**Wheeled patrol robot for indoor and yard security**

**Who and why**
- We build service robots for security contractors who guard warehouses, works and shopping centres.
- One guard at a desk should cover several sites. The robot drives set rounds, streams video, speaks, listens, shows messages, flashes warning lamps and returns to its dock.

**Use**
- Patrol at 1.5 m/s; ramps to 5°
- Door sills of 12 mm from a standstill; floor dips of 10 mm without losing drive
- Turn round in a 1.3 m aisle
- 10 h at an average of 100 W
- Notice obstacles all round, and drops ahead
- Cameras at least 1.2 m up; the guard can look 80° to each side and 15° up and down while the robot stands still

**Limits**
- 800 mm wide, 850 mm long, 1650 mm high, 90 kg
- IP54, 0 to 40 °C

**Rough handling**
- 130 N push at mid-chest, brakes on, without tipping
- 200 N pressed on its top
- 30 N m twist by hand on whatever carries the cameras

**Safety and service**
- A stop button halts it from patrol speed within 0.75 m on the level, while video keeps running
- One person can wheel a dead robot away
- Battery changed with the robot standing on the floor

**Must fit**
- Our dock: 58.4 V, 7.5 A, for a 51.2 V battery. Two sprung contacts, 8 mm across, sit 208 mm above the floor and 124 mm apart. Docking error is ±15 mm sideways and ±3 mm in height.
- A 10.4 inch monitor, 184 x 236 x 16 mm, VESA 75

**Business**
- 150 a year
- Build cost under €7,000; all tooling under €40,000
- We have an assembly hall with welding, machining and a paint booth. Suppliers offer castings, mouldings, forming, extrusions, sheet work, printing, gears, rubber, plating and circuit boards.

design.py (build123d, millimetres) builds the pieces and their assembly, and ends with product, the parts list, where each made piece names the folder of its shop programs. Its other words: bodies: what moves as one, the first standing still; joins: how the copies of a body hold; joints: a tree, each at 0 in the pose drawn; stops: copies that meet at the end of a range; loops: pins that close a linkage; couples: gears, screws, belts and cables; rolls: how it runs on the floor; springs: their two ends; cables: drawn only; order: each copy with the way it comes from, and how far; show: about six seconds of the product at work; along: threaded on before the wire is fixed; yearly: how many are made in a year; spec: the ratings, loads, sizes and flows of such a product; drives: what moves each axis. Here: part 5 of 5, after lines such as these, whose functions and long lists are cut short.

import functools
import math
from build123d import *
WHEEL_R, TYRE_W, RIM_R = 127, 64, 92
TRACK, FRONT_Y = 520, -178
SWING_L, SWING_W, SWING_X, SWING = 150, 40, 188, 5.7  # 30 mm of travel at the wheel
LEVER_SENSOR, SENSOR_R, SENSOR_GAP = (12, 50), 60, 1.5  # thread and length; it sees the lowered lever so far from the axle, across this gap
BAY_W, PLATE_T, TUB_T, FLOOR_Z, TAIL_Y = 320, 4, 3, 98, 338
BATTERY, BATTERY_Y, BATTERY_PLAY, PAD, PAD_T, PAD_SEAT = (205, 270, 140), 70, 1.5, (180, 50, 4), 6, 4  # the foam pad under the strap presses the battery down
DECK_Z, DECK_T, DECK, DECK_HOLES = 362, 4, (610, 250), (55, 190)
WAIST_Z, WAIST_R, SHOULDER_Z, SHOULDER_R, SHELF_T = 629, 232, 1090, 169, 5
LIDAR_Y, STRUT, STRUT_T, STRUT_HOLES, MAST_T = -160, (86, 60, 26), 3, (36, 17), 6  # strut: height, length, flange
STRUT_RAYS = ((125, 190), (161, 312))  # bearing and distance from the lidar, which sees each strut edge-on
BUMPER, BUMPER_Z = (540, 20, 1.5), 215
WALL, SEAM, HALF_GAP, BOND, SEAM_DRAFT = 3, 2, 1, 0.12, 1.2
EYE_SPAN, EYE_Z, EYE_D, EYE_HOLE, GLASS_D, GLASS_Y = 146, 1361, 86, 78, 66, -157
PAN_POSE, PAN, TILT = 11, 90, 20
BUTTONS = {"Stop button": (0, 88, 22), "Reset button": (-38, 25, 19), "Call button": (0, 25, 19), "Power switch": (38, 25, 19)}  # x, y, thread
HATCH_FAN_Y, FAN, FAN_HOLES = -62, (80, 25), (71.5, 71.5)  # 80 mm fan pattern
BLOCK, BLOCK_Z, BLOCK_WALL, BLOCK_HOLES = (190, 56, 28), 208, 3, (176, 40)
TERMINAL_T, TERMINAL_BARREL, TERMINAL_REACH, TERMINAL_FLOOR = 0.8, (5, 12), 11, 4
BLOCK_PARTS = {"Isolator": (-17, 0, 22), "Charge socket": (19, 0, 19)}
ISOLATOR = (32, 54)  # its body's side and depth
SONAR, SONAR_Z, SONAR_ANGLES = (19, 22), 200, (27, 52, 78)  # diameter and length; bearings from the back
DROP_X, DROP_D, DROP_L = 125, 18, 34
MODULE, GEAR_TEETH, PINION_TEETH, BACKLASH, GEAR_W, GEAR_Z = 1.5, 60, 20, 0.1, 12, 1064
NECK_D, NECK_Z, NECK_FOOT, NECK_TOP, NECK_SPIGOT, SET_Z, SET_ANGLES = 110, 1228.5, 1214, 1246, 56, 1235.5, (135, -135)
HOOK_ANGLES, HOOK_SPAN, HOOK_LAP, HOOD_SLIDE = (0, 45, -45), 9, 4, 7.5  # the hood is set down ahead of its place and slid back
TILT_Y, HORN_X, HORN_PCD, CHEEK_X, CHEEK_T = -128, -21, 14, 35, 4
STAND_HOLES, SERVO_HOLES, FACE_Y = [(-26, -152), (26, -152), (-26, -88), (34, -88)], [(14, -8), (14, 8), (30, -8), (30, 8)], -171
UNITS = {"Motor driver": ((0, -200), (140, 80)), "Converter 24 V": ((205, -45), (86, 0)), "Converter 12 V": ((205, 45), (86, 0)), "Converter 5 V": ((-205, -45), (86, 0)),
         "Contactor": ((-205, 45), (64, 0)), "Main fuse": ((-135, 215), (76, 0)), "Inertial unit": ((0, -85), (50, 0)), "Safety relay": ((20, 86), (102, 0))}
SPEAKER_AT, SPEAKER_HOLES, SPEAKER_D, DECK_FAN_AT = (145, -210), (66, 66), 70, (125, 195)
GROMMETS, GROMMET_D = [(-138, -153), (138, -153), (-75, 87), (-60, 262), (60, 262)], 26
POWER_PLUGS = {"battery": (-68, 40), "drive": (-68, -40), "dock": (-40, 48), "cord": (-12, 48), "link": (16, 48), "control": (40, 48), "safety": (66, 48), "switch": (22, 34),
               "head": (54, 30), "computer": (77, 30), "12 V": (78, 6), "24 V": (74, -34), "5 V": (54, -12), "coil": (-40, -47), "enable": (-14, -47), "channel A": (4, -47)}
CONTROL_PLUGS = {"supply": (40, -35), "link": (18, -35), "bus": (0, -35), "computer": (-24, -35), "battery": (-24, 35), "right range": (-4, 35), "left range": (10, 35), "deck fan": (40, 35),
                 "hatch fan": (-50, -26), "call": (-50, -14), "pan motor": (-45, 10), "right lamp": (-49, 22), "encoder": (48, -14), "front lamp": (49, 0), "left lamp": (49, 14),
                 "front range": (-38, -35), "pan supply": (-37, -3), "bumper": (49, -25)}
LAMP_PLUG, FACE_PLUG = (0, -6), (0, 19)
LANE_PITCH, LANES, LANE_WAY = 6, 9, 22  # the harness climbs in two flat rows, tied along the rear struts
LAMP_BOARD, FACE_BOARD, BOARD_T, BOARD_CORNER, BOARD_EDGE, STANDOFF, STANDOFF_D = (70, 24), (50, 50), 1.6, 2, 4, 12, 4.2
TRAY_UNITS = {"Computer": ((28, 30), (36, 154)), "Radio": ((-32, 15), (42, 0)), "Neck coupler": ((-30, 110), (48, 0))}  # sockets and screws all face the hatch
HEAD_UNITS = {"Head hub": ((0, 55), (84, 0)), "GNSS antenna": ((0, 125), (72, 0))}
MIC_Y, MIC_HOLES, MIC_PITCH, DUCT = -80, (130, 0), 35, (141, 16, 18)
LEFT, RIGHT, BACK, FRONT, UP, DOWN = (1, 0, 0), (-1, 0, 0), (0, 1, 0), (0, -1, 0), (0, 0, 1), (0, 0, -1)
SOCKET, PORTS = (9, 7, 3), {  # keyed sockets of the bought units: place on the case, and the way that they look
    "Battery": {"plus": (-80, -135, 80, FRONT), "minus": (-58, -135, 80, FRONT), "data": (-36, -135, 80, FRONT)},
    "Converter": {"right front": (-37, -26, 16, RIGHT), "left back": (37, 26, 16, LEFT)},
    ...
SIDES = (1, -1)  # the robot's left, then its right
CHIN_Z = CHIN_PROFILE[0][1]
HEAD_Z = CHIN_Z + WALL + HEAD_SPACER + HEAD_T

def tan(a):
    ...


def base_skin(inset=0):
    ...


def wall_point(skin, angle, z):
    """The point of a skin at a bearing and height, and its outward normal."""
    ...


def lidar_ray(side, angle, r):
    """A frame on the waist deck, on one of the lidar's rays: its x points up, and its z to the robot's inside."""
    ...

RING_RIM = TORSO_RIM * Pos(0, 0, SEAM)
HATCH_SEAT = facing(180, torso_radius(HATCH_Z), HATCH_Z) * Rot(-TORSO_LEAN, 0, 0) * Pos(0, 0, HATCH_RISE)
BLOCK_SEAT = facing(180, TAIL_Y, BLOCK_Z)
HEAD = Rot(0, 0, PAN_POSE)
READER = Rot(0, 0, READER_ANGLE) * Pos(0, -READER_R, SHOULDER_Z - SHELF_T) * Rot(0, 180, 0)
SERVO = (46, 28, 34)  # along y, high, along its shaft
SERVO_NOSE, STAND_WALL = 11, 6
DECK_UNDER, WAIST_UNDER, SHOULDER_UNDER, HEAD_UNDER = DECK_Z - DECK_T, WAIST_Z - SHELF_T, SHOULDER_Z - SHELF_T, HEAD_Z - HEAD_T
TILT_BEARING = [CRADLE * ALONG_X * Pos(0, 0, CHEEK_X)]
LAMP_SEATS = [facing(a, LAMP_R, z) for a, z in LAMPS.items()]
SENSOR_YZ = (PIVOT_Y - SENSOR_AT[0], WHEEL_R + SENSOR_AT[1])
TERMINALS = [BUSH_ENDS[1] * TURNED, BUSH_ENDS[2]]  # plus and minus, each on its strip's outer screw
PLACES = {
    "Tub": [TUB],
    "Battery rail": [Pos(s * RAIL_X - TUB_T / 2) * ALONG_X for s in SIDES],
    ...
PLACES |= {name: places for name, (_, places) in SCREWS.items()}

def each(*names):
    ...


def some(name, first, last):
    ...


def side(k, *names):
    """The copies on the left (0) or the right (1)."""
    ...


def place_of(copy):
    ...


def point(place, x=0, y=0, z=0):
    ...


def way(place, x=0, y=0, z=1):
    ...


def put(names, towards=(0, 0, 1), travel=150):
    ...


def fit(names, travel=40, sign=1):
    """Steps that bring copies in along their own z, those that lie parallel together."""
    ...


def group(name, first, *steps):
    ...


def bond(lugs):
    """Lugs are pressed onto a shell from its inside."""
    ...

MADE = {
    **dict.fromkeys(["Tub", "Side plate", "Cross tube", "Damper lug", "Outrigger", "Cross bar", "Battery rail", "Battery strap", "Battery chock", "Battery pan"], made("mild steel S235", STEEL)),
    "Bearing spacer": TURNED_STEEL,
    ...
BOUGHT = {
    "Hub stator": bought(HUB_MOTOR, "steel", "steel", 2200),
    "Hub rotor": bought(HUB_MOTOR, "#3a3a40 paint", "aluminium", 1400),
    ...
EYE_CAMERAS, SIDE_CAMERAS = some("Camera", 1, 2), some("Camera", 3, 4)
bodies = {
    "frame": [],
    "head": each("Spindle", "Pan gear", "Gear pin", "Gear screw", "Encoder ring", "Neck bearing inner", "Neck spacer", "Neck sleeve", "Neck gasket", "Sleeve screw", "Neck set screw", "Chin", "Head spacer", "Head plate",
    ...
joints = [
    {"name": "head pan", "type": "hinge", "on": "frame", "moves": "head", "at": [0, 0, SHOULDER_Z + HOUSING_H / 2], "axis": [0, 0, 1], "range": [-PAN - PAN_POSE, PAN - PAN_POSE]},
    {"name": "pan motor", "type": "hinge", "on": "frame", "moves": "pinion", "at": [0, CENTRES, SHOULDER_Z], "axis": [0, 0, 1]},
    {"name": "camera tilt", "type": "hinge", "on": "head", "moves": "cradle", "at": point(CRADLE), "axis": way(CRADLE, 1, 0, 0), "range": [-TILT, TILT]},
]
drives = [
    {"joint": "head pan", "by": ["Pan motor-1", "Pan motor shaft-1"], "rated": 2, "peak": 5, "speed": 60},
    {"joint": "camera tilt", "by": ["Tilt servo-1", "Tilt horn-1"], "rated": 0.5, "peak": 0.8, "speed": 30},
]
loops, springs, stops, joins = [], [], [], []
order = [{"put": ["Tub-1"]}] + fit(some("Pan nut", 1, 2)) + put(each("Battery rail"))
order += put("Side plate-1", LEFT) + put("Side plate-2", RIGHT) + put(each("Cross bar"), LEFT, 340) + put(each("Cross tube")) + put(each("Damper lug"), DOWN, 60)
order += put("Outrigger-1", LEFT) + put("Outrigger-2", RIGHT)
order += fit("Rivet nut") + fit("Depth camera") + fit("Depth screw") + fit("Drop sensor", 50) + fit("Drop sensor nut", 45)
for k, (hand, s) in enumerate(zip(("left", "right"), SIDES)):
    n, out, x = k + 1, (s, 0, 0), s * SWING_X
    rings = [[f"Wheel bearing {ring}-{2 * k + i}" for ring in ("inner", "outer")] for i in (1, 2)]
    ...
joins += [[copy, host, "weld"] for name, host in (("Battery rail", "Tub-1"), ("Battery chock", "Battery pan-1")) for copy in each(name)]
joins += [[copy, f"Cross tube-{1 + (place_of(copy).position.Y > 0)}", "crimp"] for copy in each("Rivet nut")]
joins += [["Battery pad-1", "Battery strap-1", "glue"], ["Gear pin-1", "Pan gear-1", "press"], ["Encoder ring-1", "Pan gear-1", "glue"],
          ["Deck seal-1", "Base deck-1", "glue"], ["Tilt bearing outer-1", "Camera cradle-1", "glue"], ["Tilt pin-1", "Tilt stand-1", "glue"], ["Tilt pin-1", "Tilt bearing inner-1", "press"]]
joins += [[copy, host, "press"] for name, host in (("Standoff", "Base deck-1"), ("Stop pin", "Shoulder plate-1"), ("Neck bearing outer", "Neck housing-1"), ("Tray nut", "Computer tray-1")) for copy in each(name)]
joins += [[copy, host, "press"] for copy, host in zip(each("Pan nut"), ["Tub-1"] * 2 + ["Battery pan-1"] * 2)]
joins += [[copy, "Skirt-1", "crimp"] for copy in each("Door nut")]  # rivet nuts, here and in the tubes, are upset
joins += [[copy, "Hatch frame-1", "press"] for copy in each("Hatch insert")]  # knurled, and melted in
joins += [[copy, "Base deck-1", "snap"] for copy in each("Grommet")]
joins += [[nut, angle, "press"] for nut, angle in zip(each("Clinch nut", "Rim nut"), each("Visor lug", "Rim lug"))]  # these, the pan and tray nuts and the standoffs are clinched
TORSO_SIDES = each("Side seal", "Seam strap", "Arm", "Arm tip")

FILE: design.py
BONDED = {
    "Base front-1": some("Rim lug", 1, 2) + some("Shell lug", 1, 2) + each("Bumper sensor"), "Base rear-1": some("Rim lug", 3, 4) + some("Shell lug", 3, 4) + each("Sonar"),
    "Skirt-1": each("Skirt lug", "Base seal", "Skirt seal"), "Skirt door-1": each("Door seal"), "Hatch frame-1": each("Hatch seal"), "Waist band-1": each("Skirt seal", "Band seal"),
    "Torso front-1": some("Shell lug", 5, 6) + each("Screen pane") + TORSO_SIDES, "Torso rear-1": some("Shell lug", 7, 8) + each("Hatch frame") + TORSO_SIDES,
    "Shoulder ring-1": each("Shoulder seal", "Front lens", "Side lens", "Red lens", "Collar"),
    "Visor-1": each("Visor lug", "Visor hook", "Chin seal", "Crown seal", "Left eye ring", "Right eye ring"), "Crown-1": each("Crown seal"),
    "Chin-1": each("Sound duct", "Port patch", "Vent patch", "Cheek patch"), "Left eye ring-1": ["Eye glass-1"], "Right eye ring-1": ["Eye glass-2"],
}
joins += [[copy, host, "glue"] for host, parts in BONDED.items() for copy in parts]

RING_DOWN = way(RING_RIM, z=-1)
NECK_RINGS = [[f"Neck bearing {ring}-{i}" for ring in ("inner", "outer")] for i in (1, 2)]
order += group("charging block", "Charge block-1", fit("Strip seal", sign=-1), fit("Strip bush", sign=-1), fit("Charge strip"), fit("Strip screw"), fit("Ring terminal"), fit("Strip washer"), fit("Strip nut"),
               fit("Charge socket", 50), fit("Charge socket nut", 50), fit("Isolator", 50, -1), fit("Isolator nut"))
order += put("@charging block", BACK, 70) + fit("Block screw")
order += group("deck", "Base deck-1", fit("Deck seal"), fit("Standoff", sign=-1), fit("Grommet"), fit(each(*UNITS, "Speaker", "Brake resistor")), fit("Unit screw"), fit(["Fan-1"]), fit("Fan screw"),
               fit(each("Power board", "Control board")), fit("Board screw"), fit("Lower post"), fit(some("Post screw", 1, 4)))
order += put("@deck") + fit("Deck screw")
order += group("waist", "Waist deck-1", fit("Lidar"), fit("Lidar screw"), put(each("Strut")), fit(some("Strut screw", 1, 8))) + put("@waist") + fit(some("Post screw", 9, 12))
order += group("tray", "Computer tray-1", fit("Tray nut", 10), fit(each(*TRAY_UNITS)), fit("Tray screw"))
order += group("display", "Screen bracket-1", fit("Screen"), fit("Screen screw"))
for k in range(2):
    order += group(f"cliff sensor {k + 1}", f"Cliff bracket-{k + 1}", fit([f"Cliff sensor-{k + 1}"]), fit(side(k, "Cliff screw"), 20))
order += group("mast", "Mast deck-1", fit(["Upper post-1", "Upper post-3"]), fit(["Post screw-5", "Post screw-7"]),
               put(["Slot nut-1", "Slot nut-2", "Slot nut-5", "Slot nut-7"], travel=360), put(["Slot nut-3", "Slot nut-4", "Slot nut-6", "Slot nut-8"], travel=100),
               put("@tray", BACK), fit(some("Slot screw", 5, 8)), put("@display", FRONT), fit(some("Slot screw", 1, 4)), fit(["Upper post-2", "Upper post-4"]), fit(["Post screw-6", "Post screw-8"]),
               put("@cliff sensor 1", DOWN, 40), put("@cliff sensor 2", DOWN, 40), fit("Cliff bracket screw"))
order += put("@mast") + fit(some("Strut screw", 9, 16))
order += group("neck bearings", "Neck housing-1", put(NECK_RINGS[0], DOWN, 20), put("Neck spacer-1", travel=80), put(NECK_RINGS[1], travel=20), put("Spindle-1", travel=100))
order += group("gear", "Pan gear-1", fit("Gear pin"), fit("Encoder ring"))
order += group("neck", "Shoulder plate-1", fit("Stop pin", sign=-1), put("@neck bearings", travel=30), fit("Housing screw"), fit("Encoder head"), fit("Encoder screw"), fit("Collar spacer"), fit("Spacer screw"),
               put(each("Pan motor", "Pan motor shaft"), travel=60), fit("Motor screw"), put("@gear", DOWN, 40), fit("Gear screw"), put("Pinion-1", DOWN, 40), fit("Pinion screw", 15))
order += put("@neck") + fit(some("Post screw", 13, 16))
order += group("skirt", "Skirt-1", fit("Door nut", 25), put("Base seal-1", DOWN, 20), put("Skirt seal-1", travel=20), bond(each("Skirt lug")))
order += put("@skirt", travel=900) + fit(some("Lug screw", 5, 8))
order += group("band", "Waist band-1", put("Band seal-1", travel=20)) + put("@band", travel=620)
order += group("torso", "Torso front-1", put("Screen pane-1", BACK, 60), put(each("Side seal"), BACK, 30), put("Torso rear-1", BACK, 60), fit("Seam strap", sign=-1), fit("Arm"), fit("Arm tip"),
               fit("Arm screw"), bond(some("Shell lug", 5, 8)))
order += put("@torso", travel=560) + fit(some("Lug screw", 9, 12))
order += group("plinth", "Hatch frame-1", fit("Hatch insert"), fit("Hatch seal")) + put("@plinth", way(HATCH_SEAT), 40)
for k, bracket in enumerate(each("Front lamp bracket", "Side lamp bracket")):
    order += group(f"lamp {k + 1}", bracket, fit([f"Lamp board-{k + 1}"]), fit(some("Lamp screw", 2 * k + 1, 2 * k + 2))) + put(f"@lamp {k + 1}", travel=120)
order += fit("Lamp bracket screw")
order += group("shoulders", "Shoulder ring-1", fit(each("Front lens", "Side lens", "Red lens"), 20), put("Collar-1", travel=30), put("Shoulder seal-1", RING_DOWN, 20)) + put("@shoulders") + fit("Collar screw")
order += group("tilt pivot", each("Tilt bearing inner", "Tilt bearing outer"), fit("Tilt pin", 20, -1))
order += group("gimbal", "Tilt stand-1", put(each("Tilt servo", "Tilt horn"), travel=60), fit("Servo screw", 20), put("Camera cradle-1", travel=70),
               fit("Horn screw", 25), put("@tilt pivot", way(TILT_BEARING[0]), 25), fit(EYE_CAMERAS), fit("Eye camera screw", 20), fit("Face board"), fit("Face screw"))
for k in range(2):
    order += group(f"side camera {k + 1}", f"Camera bracket-{k + 1}", fit([SIDE_CAMERAS[k]]), fit(side(k, "Side camera screw"), 20))
order += group("head deck", "Head plate-1", fit(each(*HEAD_UNITS)), put("@side camera 1"), put("@side camera 2"), fit("Head unit screw"), put("@gimbal"), fit("Stand screw"))
for k in range(4):
    order += group(f"nut lug {k + 1}", f"Visor lug-{k + 1}", fit([f"Clinch nut-{k + 1}"], 10))
order += group("hood", "Visor-1", *(put(f"@nut lug {k + 1}", way(place, -1, 0, 0), 40) for k, place in enumerate(PLACES["Visor lug"])), fit(each("Left eye ring", "Right eye ring"), 60), fit("Eye glass", 60),
               put("Chin seal-1", DOWN, 20), *(put(copy, way(place_of(copy), 0, 1, 0), 40) for copy in each("Visor hook")), put("Crown seal-1", travel=20), put("Crown-1", travel=30))
order += group("whole head", "Neck sleeve-1", put("Neck gasket-1", travel=30), put("Chin-1", travel=30), fit("Limiter"), fit("Head spacer"), fit("Sleeve screw"), fit(each("Vent patch", "Cheek patch"), 20, -1), fit("Sound duct"),
               fit("Microphone array"), fit("Microphone screw"), put("@head deck"), fit("Head plate screw"), [{"put": ["@hood"], "path": [way(HEAD, 0, -HOOD_SLIDE, 0), [0, 0, 150]]}],
               fit("Visor screw", 80), fit("Port patch", 20))
order += put("@whole head", travel=60) + fit("Neck set screw", 50)
# What service takes off first goes on last, each by itself: the hatch, through which the head's three leads are plugged; the battery, the base covers and the door.
order += group("hatch", "Hatch-1", *(fit(name, 60) + fit(name + " nut", 60) for name in BUTTONS), fit(["Fan-2"], sign=-1), fit("Rain cowl"), fit("Cowl screw")) + put("@hatch", way(HATCH_SEAT), 70) + fit("Hatch screw")
order += group("strap", "Battery strap-1", put("Battery pad-1", DOWN, 160))
order += group("battery", "Battery pan-1", put(each("Battery chock"), travel=20), fit(some("Pan nut", 3, 4), 10), put("Battery-1", travel=40), put("@strap", travel=160), fit("Strap screw"))
order += put("@battery", FRONT, 520) + fit("Pan screw")
for k, lug_copy in enumerate(each("Rim lug")):
    order += group(f"rim lug {k + 1}", lug_copy, fit([f"Rim nut-{k + 1}"], 10))
for k, (name, towards) in enumerate((("front", FRONT), ("rear", BACK))):
    lugs = [step for n in (2 * k + 1, 2 * k + 2) for step in put(f"@rim lug {n}", way(place_of(f"Rim lug-{n}"), -1, 0, 0), 40)]
    order += group(f"{name} cover", f"Base {name}-1", lugs, bond(some("Shell lug", 2 * k + 1, 2 * k + 2)), fit("Sonar") if k else put("Bumper sensor-1", BACK, 80)) + put(f"@{name} cover", towards, 400)
order += fit("Rim screw", 280) + fit(some("Lug screw", 1, 4))
order += group("door", "Skirt door-1", put("Door seal-1", FRONT, 120)) + put("@door", BACK, 120) + fit("Door screw")

RED, BLACK, GREY = "red rubber", "black rubber", "grey rubber"


def lead(d, finish, *way_points):
    """A cable along corners, which are rounded. A body's name stands before the corners that it carries; between two bodies the cable hangs in a free loop."""
    body, corners = "frame", []
    for p in way_points:
        if isinstance(p, str):
            body = p
        else:
            corners.append((body, Vector(point(HEAD if body in ("head", "cradle") else Location(), *p))))
    legs = [b[1] - a[1] for a, b in zip(corners, corners[1:])]
    halves = [0, *(tan(a.get_angle(b) / 2) for a, b in zip(legs, legs[1:])), 0]
    room = [(leg.length - 1) / (a + b + 1e-9) for leg, a, b in zip(legs, halves, halves[1:])]
    through = [(*corners[0], legs[0])]
    for k in range(1, len(legs)):
        (body, p), r, a, b = corners[k], min(6 * d, room[k - 1], room[k]), legs[k - 1].normalized(), legs[k].normalized()
        before, after = (corners[k + s][0] == body for s in (-1, 1))
        through += [(body, p - a * r * halves[k], a)] * before
        through += [(body, p + (b - a).normalized() * r * (math.hypot(1, halves[k]) - 1), a + b)] if before and after and halves[k] > 0.5 else []
        through += [(body, p + b * r * halves[k], b)] * after
    through += [(*corners[-1], legs[-1])]
    return {"d": d, "finish": finish, "through": [[body, [round(v, 2) for v in p], [round(v, 4) for v in heading.normalized()]] for body, p, heading in through]}


def off(place, length, x=0, y=0, z=0, heading=UP):
    """A lead's end on a unit, and its first corner."""
    return [point(place, x, y, z), point(place, *(Vector(x, y, z) + Vector(heading) * length))]


def plug(board, name, level, dx=0):
    """From a plug of the power or the control board, up to a level."""
    place, z = PLACES[board + " board"][0], DECK_UNDER + STANDOFF
    x, y = (POWER_PLUGS if board == "Power" else CONTROL_PLUGS)[name]
    return off(place, level - z - BOARD_T, x + dx, y, BOARD_T)


def lane(s, k, low, high, x0=None, x1=None):
    """Up one of the harness's lanes; it is joined level from x0, and left level towards x1."""
    angle, r = STRUT_RAYS[1]
    x, y, _ = point(lidar_ray(s, angle, r + (k - (LANES - 1) / 2) * LANE_PITCH), z=-(STRUT_T + LANE_PITCH + 1) / 2)
    return [(u, y, z) for u, z in ((x0, low), (x, low), (x, high), (x1, high)) if u is not None]


def pole(k, row, length):
    """From the back of the isolator: its poles break the battery (0), the strips (1) and the socket (2); row -1 is the way in."""
    return stud("Isolator", length, 10 * (1 - k), 8 * row, -BLOCK_WALL - ISOLATOR[1])


def sensor(name, k, x, length=24):
    """From the back of a sonar or a drop sensor."""
    return off(PLACES[name][k], length, x, 0, -SONAR[1] if name == "Sonar" else -DROP_L, DOWN)


def grommet(k, dx, dy, z0, z1):
    return [(GROMMETS[k][0] + dx, GROMMETS[k][1] + dy, z) for z in (z0, z1)]


def port(name, socket, length, k=0):
    """From the floor of a bought unit's socket."""
    *at, heading = PORTS[name if name in PORTS else "Converter"][socket]
    place = (HEAD.inverse() if name in ("Head hub", "Camera") else Location()) * PLACES[name][k]
    return off(place, length + SOCKET[2], *(Vector(*at) - Vector(heading) * SOCKET[2]), heading)


def stud(name, length, x, y, z, heading=DOWN):
    return off(PLACES[name][0], length, x, y, z, heading)


def spindle(x, y, top):
    """Up the spindle's bore, where the cable twists as the head turns."""
    return [(x, y, GEAR_Z - 30), (x, y, GEAR_Z + 4), "head", (x, y, NECK_TOP), (x, y, top)]

# Rails
#   51.2 V, 30 A: battery, main fuse, isolator, power board (BATTERY).
#   Charging, 58.4 V 7.5 A: the strips (DOCK) and the socket (CORD) each have their own pole of the isolator, plug, fuse and ideal diode, so neither makes the other live.
#   51.2 V drive, 14 A (28 A peak): power board (DRIVE), contactor, motor driver. What a full or cold battery refuses in braking, the driver's chopper
#     puts into the brake resistor from 62 V: 820 W, against 790 W from both motors at peak torque, and 157 J a stop.
#   51.2 V switched, 6 A: the power switch (SWITCH) turns on the board's MOSFET, which feeds the three converters and the precharge. The controller keeps it on until the computer has shut down.
#   24 V 3 A: converter, power board; from there the safety relay (SAFETY, 1.5 A fuse) and the control board (CONTROL), with three lamps 0.3 A, two fans 0.17 A, and its own 5 V and 3.3 V.
#   12 V 10 A: converter, power board; from there the computer (5 A, 7 A fuse; screen, lidar, radio and speakers on its ports) and, over the neck coupler, the head hub (0.1 A, 1 A fuse).
#   5 V 10 A: converter, power board, neck coupler, head hub (3 A, 4 A fuse: four cameras, microphones, face board).
#   Armed 24 V comes from three outputs of the safety relay, each in a cable and plugs of its own that carry no live core:
#     channel A to the power board, for the contactor's coil 0.13 A (COIL), the precharge relay and the driver's first torque-off input (ENABLE);
#     channel B straight to the driver's second torque-off input; and channel B again to the control board (PAN SUPPLY), for the pan motor's bridge, 0.35 A (0.7 A limit).
#   Armed 12 V, from its fourth output: the tilt servo (1.4 A, 2 A fuse), on its own core of the head's lead.
# Drivers and inputs
#   Hub motors, their encoders and brakes: motor driver, by one 8 mm hybrid cable each; the driver and the inertial unit hang on the control board's BUS.
#   Stop button: its two break contacts go to the safety relay, whose outputs then cut all four drives, and the brakes fall in. Only the reset button arms it again,
#     and only if the contactor's mirror contact shows that it has opened. Either channel alone stops the wheels, and the controller compares the two.
#   Lever sensors: the safety relay's other two pairs of inputs, which also feed them. With a brake lever lifted it drops out, and cannot be armed.
#   Contactor, precharge and ENABLE also need the control board's PERMIT, over LINK: a watchdog drops it within 0.1 s if the controller stops, a gate drops it with channel B
#     or at a knock on the bumper sensor (BUMPER), and a charger in the socket pulls it down.
#   Pan motor and its encoder, pan encoder, lamps, fans, call button, battery data: control board, each by the cable named for its plug. Cliff sensors, drop sensors and sonars: its three RANGE plugs.
#   Lidar, depth camera, screen, radio, speakers, head hub: computer. GNSS antenna: radio. Tilt servo, cameras, microphones, face board: head hub.
#   No two plugs of different voltage or pin-out are alike. With the isolator off nothing beyond it is live, docked or not. The battery's leads unplug at its front and stay in the chassis.
# Plugs, the boots on the charging block's terminals, the grommets' membranes and the ties to struts, posts and decks are left out
SOCKET_STUD, BATTERY_LOOP = BLOCK_PARTS["Charge socket"][0], BATTERY_Y - BATTERY[1] / 2 - 36
BUMPER_TAIL = point(Pos(wall_point(base_skin(WALL + BOND + BUMPER[2]), 20, BUMPER_Z)[0]))
cables = [
    lead(5, RED, *port("Battery", "plus", 36), (-80, BATTERY_LOOP, 320), *grommet(2, -6, 0, 320, 392), (-85, 140, 392), *port("Main fuse", "in", 35)[::-1]),
    lead(5, RED, *port("Main fuse", "out", 34), *grommet(3, -6, -3, 420, 200), *pole(0, -1, 50)[::-1]),
    lead(5, RED, *pole(0, 1, 40), (-20, 262, 275), *grommet(3, 0, -7, 300, 484), *plug("Power", "battery", 484, 3.6)[::-1]),
    lead(5, BLACK, *port("Battery", "minus", 36), (-58, BATTERY_LOOP, 320), *grommet(2, 3, -5, 320, 412), *plug("Power", "battery", 412, -3.6)[::-1]),
    lead(3.5, GREY, *port("Battery", "data", 36), (-36, BATTERY_LOOP, 306), (-45, 93, 306), *grommet(2, 3, 6, 320, 400), (-75, 225, 400), *plug("Control", "battery", 400)[::-1]),
    lead(5, RED, *plug("Power", "drive", 450, 3.6), *stud("Contactor", 26, 0, 12, 62, UP)[::-1]),
    lead(5, RED, *stud("Contactor", 40, 0, -12, 62, UP), (-20, -110, 464), *port("Motor driver", "plus", 30)[::-1]),
    lead(5, BLACK, *plug("Power", "drive", 418, -3.6), (-55, -80, 418), (-10, -100, 418), *port("Motor driver", "minus", 26)[::-1]),
    lead(4, BLACK, *plug("Power", "coil", 400), (-85, -60, 400), *stud("Contactor", 25, 23, 0, 20, LEFT)[::-1]),
    lead(3.5, GREY, *port("Safety relay", "feedback", 50), (-60, 106, 436), (-205, 112, 420), *stud("Contactor", 30, 0, 23, 20, BACK)[::-1]),
    lead(3.5, GREY, *plug("Power", "enable", 412), (24, -70, 412), *port("Motor driver", "enable", 24)[::-1]),
    lead(4, BLACK, *plug("Power", "safety", 406), *port("Safety relay", "supply", 20)[::-1]),
    lead(3.5, RED, *port("Safety relay", "channel A", 34), *plug("Power", "channel A", 420)[::-1]),
    lead(3.5, RED, *port("Safety relay", "channel B", 52), (32, -40, 438), (32, -110, 438), *port("Motor driver", "channel B", 24)[::-1]),
    lead(3.5, RED, *port("Safety relay", "pan", 30), *plug("Control", "pan supply", 416)[::-1]),
    lead(5, BLACK, *port("Motor driver", "resistor", 23), (-32, -122, 408), (-90, -140, 408), *grommet(0, 7, -4.5, 408, 306), (-104, -215, 306), *port("Brake resistor", "in", 45)[::-1]),
    lead(3.5, GREY, *plug("Control", "front range", 456), *lane(-1, 8, 456, 740, -70, -140), (-140, -80, 740), *port("Cliff sensor", "right", 36, 1)[::-1]),
    lead(3.5, GREY, *port("Cliff sensor", "left", 40, 1), *port("Cliff sensor", "right", 40)[::-1]),
    lead(3.5, GREY, BUMPER_TAIL, (BUMPER_TAIL[0], -300, BUMPER_Z), *grommet(1, -6.5, -4.5, 280, 466), (90, -118, 466), (90, 120, 466), *plug("Control", "bumper", 466)[::-1]),
    lead(3.5, RED, *off(TERMINALS[0], 44, TERMINAL_REACH, 0, TERMINAL_FLOOR), (-62, 280, 184), (17, 262, 184), *pole(1, -1, 24)[::-1]),
    lead(3.5, RED, *off(BLOCK_SEAT, 24, SOCKET_STUD, -4, 0, DOWN), (-19, 298, 170), (27, 262, 170), *pole(2, -1, 28)[::-1]),
    lead(3.5, RED, *pole(1, 1, 30), (-10, 272, 285), *grommet(3, 7, -2, 312, 464), *plug("Power", "dock", 464, 2.5)[::-1]),
    lead(3.5, BLACK, *off(TERMINALS[1], 55, TERMINAL_REACH, 0, TERMINAL_FLOOR), (10, 285, 300), *grommet(3, 6, 5, 325, 474), *plug("Power", "dock", 474, -2.5)[::-1]),
    lead(3.5, RED, *pole(2, 1, 36), *grommet(4, -4, -6, 290, 470), *plug("Power", "cord", 470, 2.5)[::-1]),
    lead(3.5, BLACK, *off(BLOCK_SEAT, 24, SOCKET_STUD, 4, 0, DOWN), (-10, 305, 262), *grommet(4, -7, 1, 300, 460), *plug("Power", "cord", 460, -2.5)[::-1]),
    lead(5, BLACK, *plug("Power", "24 V", 404), (120, -55, 404), *port("Converter 24 V", "right front", 18)[::-1]),
    lead(6, BLACK, *plug("Power", "12 V", 412), (112, 12, 412), *port("Converter 12 V", "right front", 22)[::-1]),
    lead(6, BLACK, *plug("Power", "5 V", 428), (-90, -14, 428), *port("Converter 5 V", "left back", 25)[::-1]),
    lead(4, BLACK, *plug("Power", "control", 404), *plug("Control", "supply", 404)[::-1]),
    lead(4, GREY, *plug("Power", "link", 404), *plug("Control", "link", 404)[::-1]),
    lead(3.5, GREY, *plug("Control", "bus", 402), *port("Inertial unit", "in", 24)[::-1]),
    lead(3.5, GREY, *port("Inertial unit", "out", 20), (10, -118, 398), *port("Motor driver", "bus", 24)[::-1]),
    lead(3.5, BLACK, *plug("Control", "deck fan", 397), (62, 205, 397), (66, 180, DECK_Z + 18), (DECK_FAN_AT[0] - FAN[0] / 2, 175, DECK_Z + 18)),
    lead(5, BLACK, *plug("Power", "computer", 484), *lane(1, 8, 484, 853, 78, -15), port("Computer", "12 V", 0)[0]),
    lead(3.5, GREY, *plug("Control", "computer", 446), *lane(-1, 5, 446, 931, -62, -41), port("Computer", "bus", 0)[0]),
    lead(4, RED, *port("Safety relay", "stop", 66), *lane(1, 4, 452, 1000, 58), (0, 125, 1000), stud("Stop button", 0, 0, 0, -44)[0]),
    lead(3.5, GREY, *port("Safety relay", "reset", 46), *lane(1, 5, 432, 941, 36, 38), stud("Reset button", 0, 0, 0, -32)[0]),
    lead(3.5, BLACK, *plug("Control", "hatch fan", 404), *lane(-1, 4, 404, 836, -60, -60), *off(PLACES["Fan"][1], 25, 36, -22, 0, DOWN)[::-1]),
    lead(3.5, GREY, *plug("Power", "switch", 496), *lane(-1, 3, 496, 943, -60, -38), stud("Power switch", 0, 0, 0, -32)[0]),
    lead(3.5, GREY, *plug("Control", "call", 412), *lane(-1, 2, 412, 943, -72, 0), stud("Call button", 0, 0, 0, -32)[0]),
    lead(4, BLACK, *plug("Control", "pan motor", 420), *lane(-1, 1, 420, 1030, -72, -132), (-110, 28, 1030), (-105, 28, 1160), *stud("Pan motor", 30, -15, 0, 89, RIGHT)[::-1]),
    lead(3.5, GREY, *plug("Control", "encoder", 404), *lane(1, 2, 404, 1050, 74), (62, 112, 1055), *off(READER, 48, 0, -6, 2, FRONT)[::-1]),
    lead(3.5, BLACK, *plug("Control", "front lamp", 414), *lane(1, 1, 414, 1030, 74, 128), (100, 0, 1030), (100, -5, 1099), (70, -40, 1099), (50, -141, 1096), *off(LAMP_SEATS[0], 18, *LAMP_PLUG, BOARD_T + 2, FRONT)[::-1]),
    lead(5, BLACK, *plug("Power", "head", 442), *lane(1, 3, 442, 985, 70, 39), port("Neck coupler", "body", 0)[0]),
    lead(5, BLACK, *port("Neck coupler", "head", 80), *spindle(5, -2, 1385), *port("Head hub", "supply", 37)[::-1]),
    lead(4, GREY, *port("Computer", "head", 30), *spindle(-5, -3, 1380), *port("Head hub", "computer", 32)[::-1]),
    lead(3, BLACK, *port("Radio", "antenna", 60), (8, 62, 1000), *spindle(-1, 6, 1396), (0, 66, 1396), (0, 66, HEAD_Z + 8), (0, HEAD_UNITS["GNSS antenna"][0][1] - 38, HEAD_Z + 8)),
    lead(4, GREY, *port("Computer", "radio", 50), *port("Radio", "computer", 90)[::-1]),
    lead(5, GREY, *stud("Lidar", 36, 0, 45, 14, BACK), (-146, 60, WAIST_Z + 14), *lane(-1, 7, WAIST_Z + 14, 879, -146, -41), port("Computer", "lidar", 0)[0]),
    lead(5, BLACK, *port("Computer", "screen", 40), (-41, 82, 772), (25, -88, 772), *port("Screen", "in", 75)[::-1]),
    lead(4, GREY, *port("Depth camera", "in", 40), (55, -110, FLOOR_Z + 7), (55, 245, FLOOR_Z + 7), *grommet(4, 4, -5, 170, 498), *lane(1, 7, 498, 879, 68, -15), port("Computer", "depth", 0)[0]),
    lead(3.5, BLACK, "head", (0, TILT_Y + SERVO[0] - SERVO_NOSE, EYE_Z - 6), (0, -70, EYE_Z - 6), *port("Head hub", "servo", 82)[::-1]),
    lead(4, GREY, "head", *((0, FACE_Y - BOARD_T - 3, z) for z in (EYE_Z + FACE_PLUG[1], 1404)), (-16, -60, 1404), *port("Head hub", "face", 67)[::-1]),
    lead(3.5, GREY, "head", *((40, y, CHIN_Z + DUCT[2] + 4) for y in (MIC_Y + 8, -45)), (100, -22, HEAD_UNDER - 40), (106, -10, HEAD_Z + 12), *port("Head hub", "microphones", 27)[::-1]),
]
for k, (hand, s) in enumerate(zip(("left", "right"), SIDES)):
    axle, riser, first = (s * (SWING_X - SWING_W / 2 - 2), FRONT_Y, WHEEL_R), GROMMETS[1 - k][0], k * len(SONAR_ANGLES)
    cables += [
        lead(8, BLACK, f"{hand} swing arm", axle, (riser, FRONT_Y, WHEEL_R), (riser, FRONT_Y - 10, WHEEL_R + 70), "frame", *grommet(1 - k, 0, 0, 290, 445), (s * 45, -95, 445), *port("Motor driver", hand, 50)[::-1]),
        lead(3.5, GREY, f"{hand} swing arm", *off(PLACES["Lever sensor"][k], 14, 0, 0, -LEVER_SENSOR[1], DOWN), (s * 146, SENSOR_YZ[0] + 6, WHEEL_R + 70), "frame", *grommet(1 - k, s * 6.5, -4.5, 290, 456),
             (s * 75, -112, 456), *port("Safety relay", f"{hand} lever", 70)[::-1]),
        lead(3.5, BLACK, *stud("Speaker", 112, -2 * SPEAKER_AT[0] * k, 0, 38, UP), *lane(s, 6, 512, 905, s * 160, -15 - 26 * k), port("Computer", hand, 0)[0]),
        lead(3.5, BLACK, *plug("Control", f"{hand} lamp", 428), *lane(s, 0, 428, 1016, s * 74, s * 122), (s * 116, 12, 1016), (s * 116, 12, 1108), (s * 146, -28, 1108), *off(LAMP_SEATS[k + 1], 26, *LAMP_PLUG, BOARD_T + 2, FRONT)[::-1]),
        lead(4, GREY, "cradle", *port("Camera", "in", 35, k), (s * 85, -35, EYE_Z + 20), "head", *port("Head hub", f"{hand} eye", 32)[::-1]),
        lead(4, GREY, "head", *port("Camera", "in", 26, k + 2), *port("Head hub", f"{hand} side", 20)[::-1]),
        lead(3.5, GREY, *plug("Control", f"{hand} range", 396), (s * 36, 280, 396), *grommet(4 - k, s * 3, 7, 396, 300), *sensor("Drop sensor", k, -3 * s)[::-1]),
        lead(3.5, GREY, *sensor("Drop sensor", k, 3 * s, 30), (s * 130, 300, 285), (s * 184, 310, 285), *sensor("Sonar", first, 4 * s, 30)[::-1]),
        lead(3.5, GREY, *sensor("Sonar", first, -4 * s, 16), (s * 200, 315, 272), (s * 275, 235, 272), *sensor("Sonar", first + 1, 4 * s)[::-1]),
        lead(3.5, GREY, *sensor("Sonar", first + 1, -4 * s), *sensor("Sonar", first + 2, 4 * s)[::-1]),
    ]

product = {
    "name": "Wheeled security patrol robot",
    "yearly": 150,
    "pieces": {name: {"folder": name.lower().replace(" ", "_"), **facts} for name, facts in MADE.items()} | BOUGHT,
    "bodies": bodies,
    "joins": joins,
    "joints": joints,
    "loops": loops,
    "springs": springs,
    "stops": stops,
    "couples": [{"follows": "pan motor", "drive": "head pan", "ratio": -GEAR_TEETH / PINION_TEETH, "between": ["Pinion-1", "Pan gear-1"]}],
    "drives": drives,
    "rolls": {"along": [0, -1, 0], "wheels": [["left wheel", "Tyre-1"], ["right wheel", "Tyre-2"], ["left omni", *side(0, "Omni roller")], ["right omni", *side(1, "Omni roller")]]},
    "cables": cables,
    "order": order,
    "show": [
        {"move": {"roll": 500, "head pan": -PAN_POSE}, "seconds": 1.5},
        {"light": True, "move": {"head pan": 70, "camera tilt": -TILT}, "seconds": 1.3},
        {"move": {"head pan": -90, "camera tilt": TILT}, "seconds": 2.7},
        {"move": {"roll": 1000, "head pan": 0, "camera tilt": 0}, "seconds": 1.5},
    ],
    "spec": {"size": [705, 750, 1475], "grams": 78000, "volts": 51.2, "watts": 100, "run_hours": 10, "ip": 54, "mates": [["Screen-1", "VESA 75"]],
             "loads": [{"joint": "head pan", "newton_metres": 30}, {"on": "Torso front-1", "newtons": 130, "way": list(BACK)}, {"on": "Crown-1", "newtons": 200, "way": list(DOWN)}]},
}
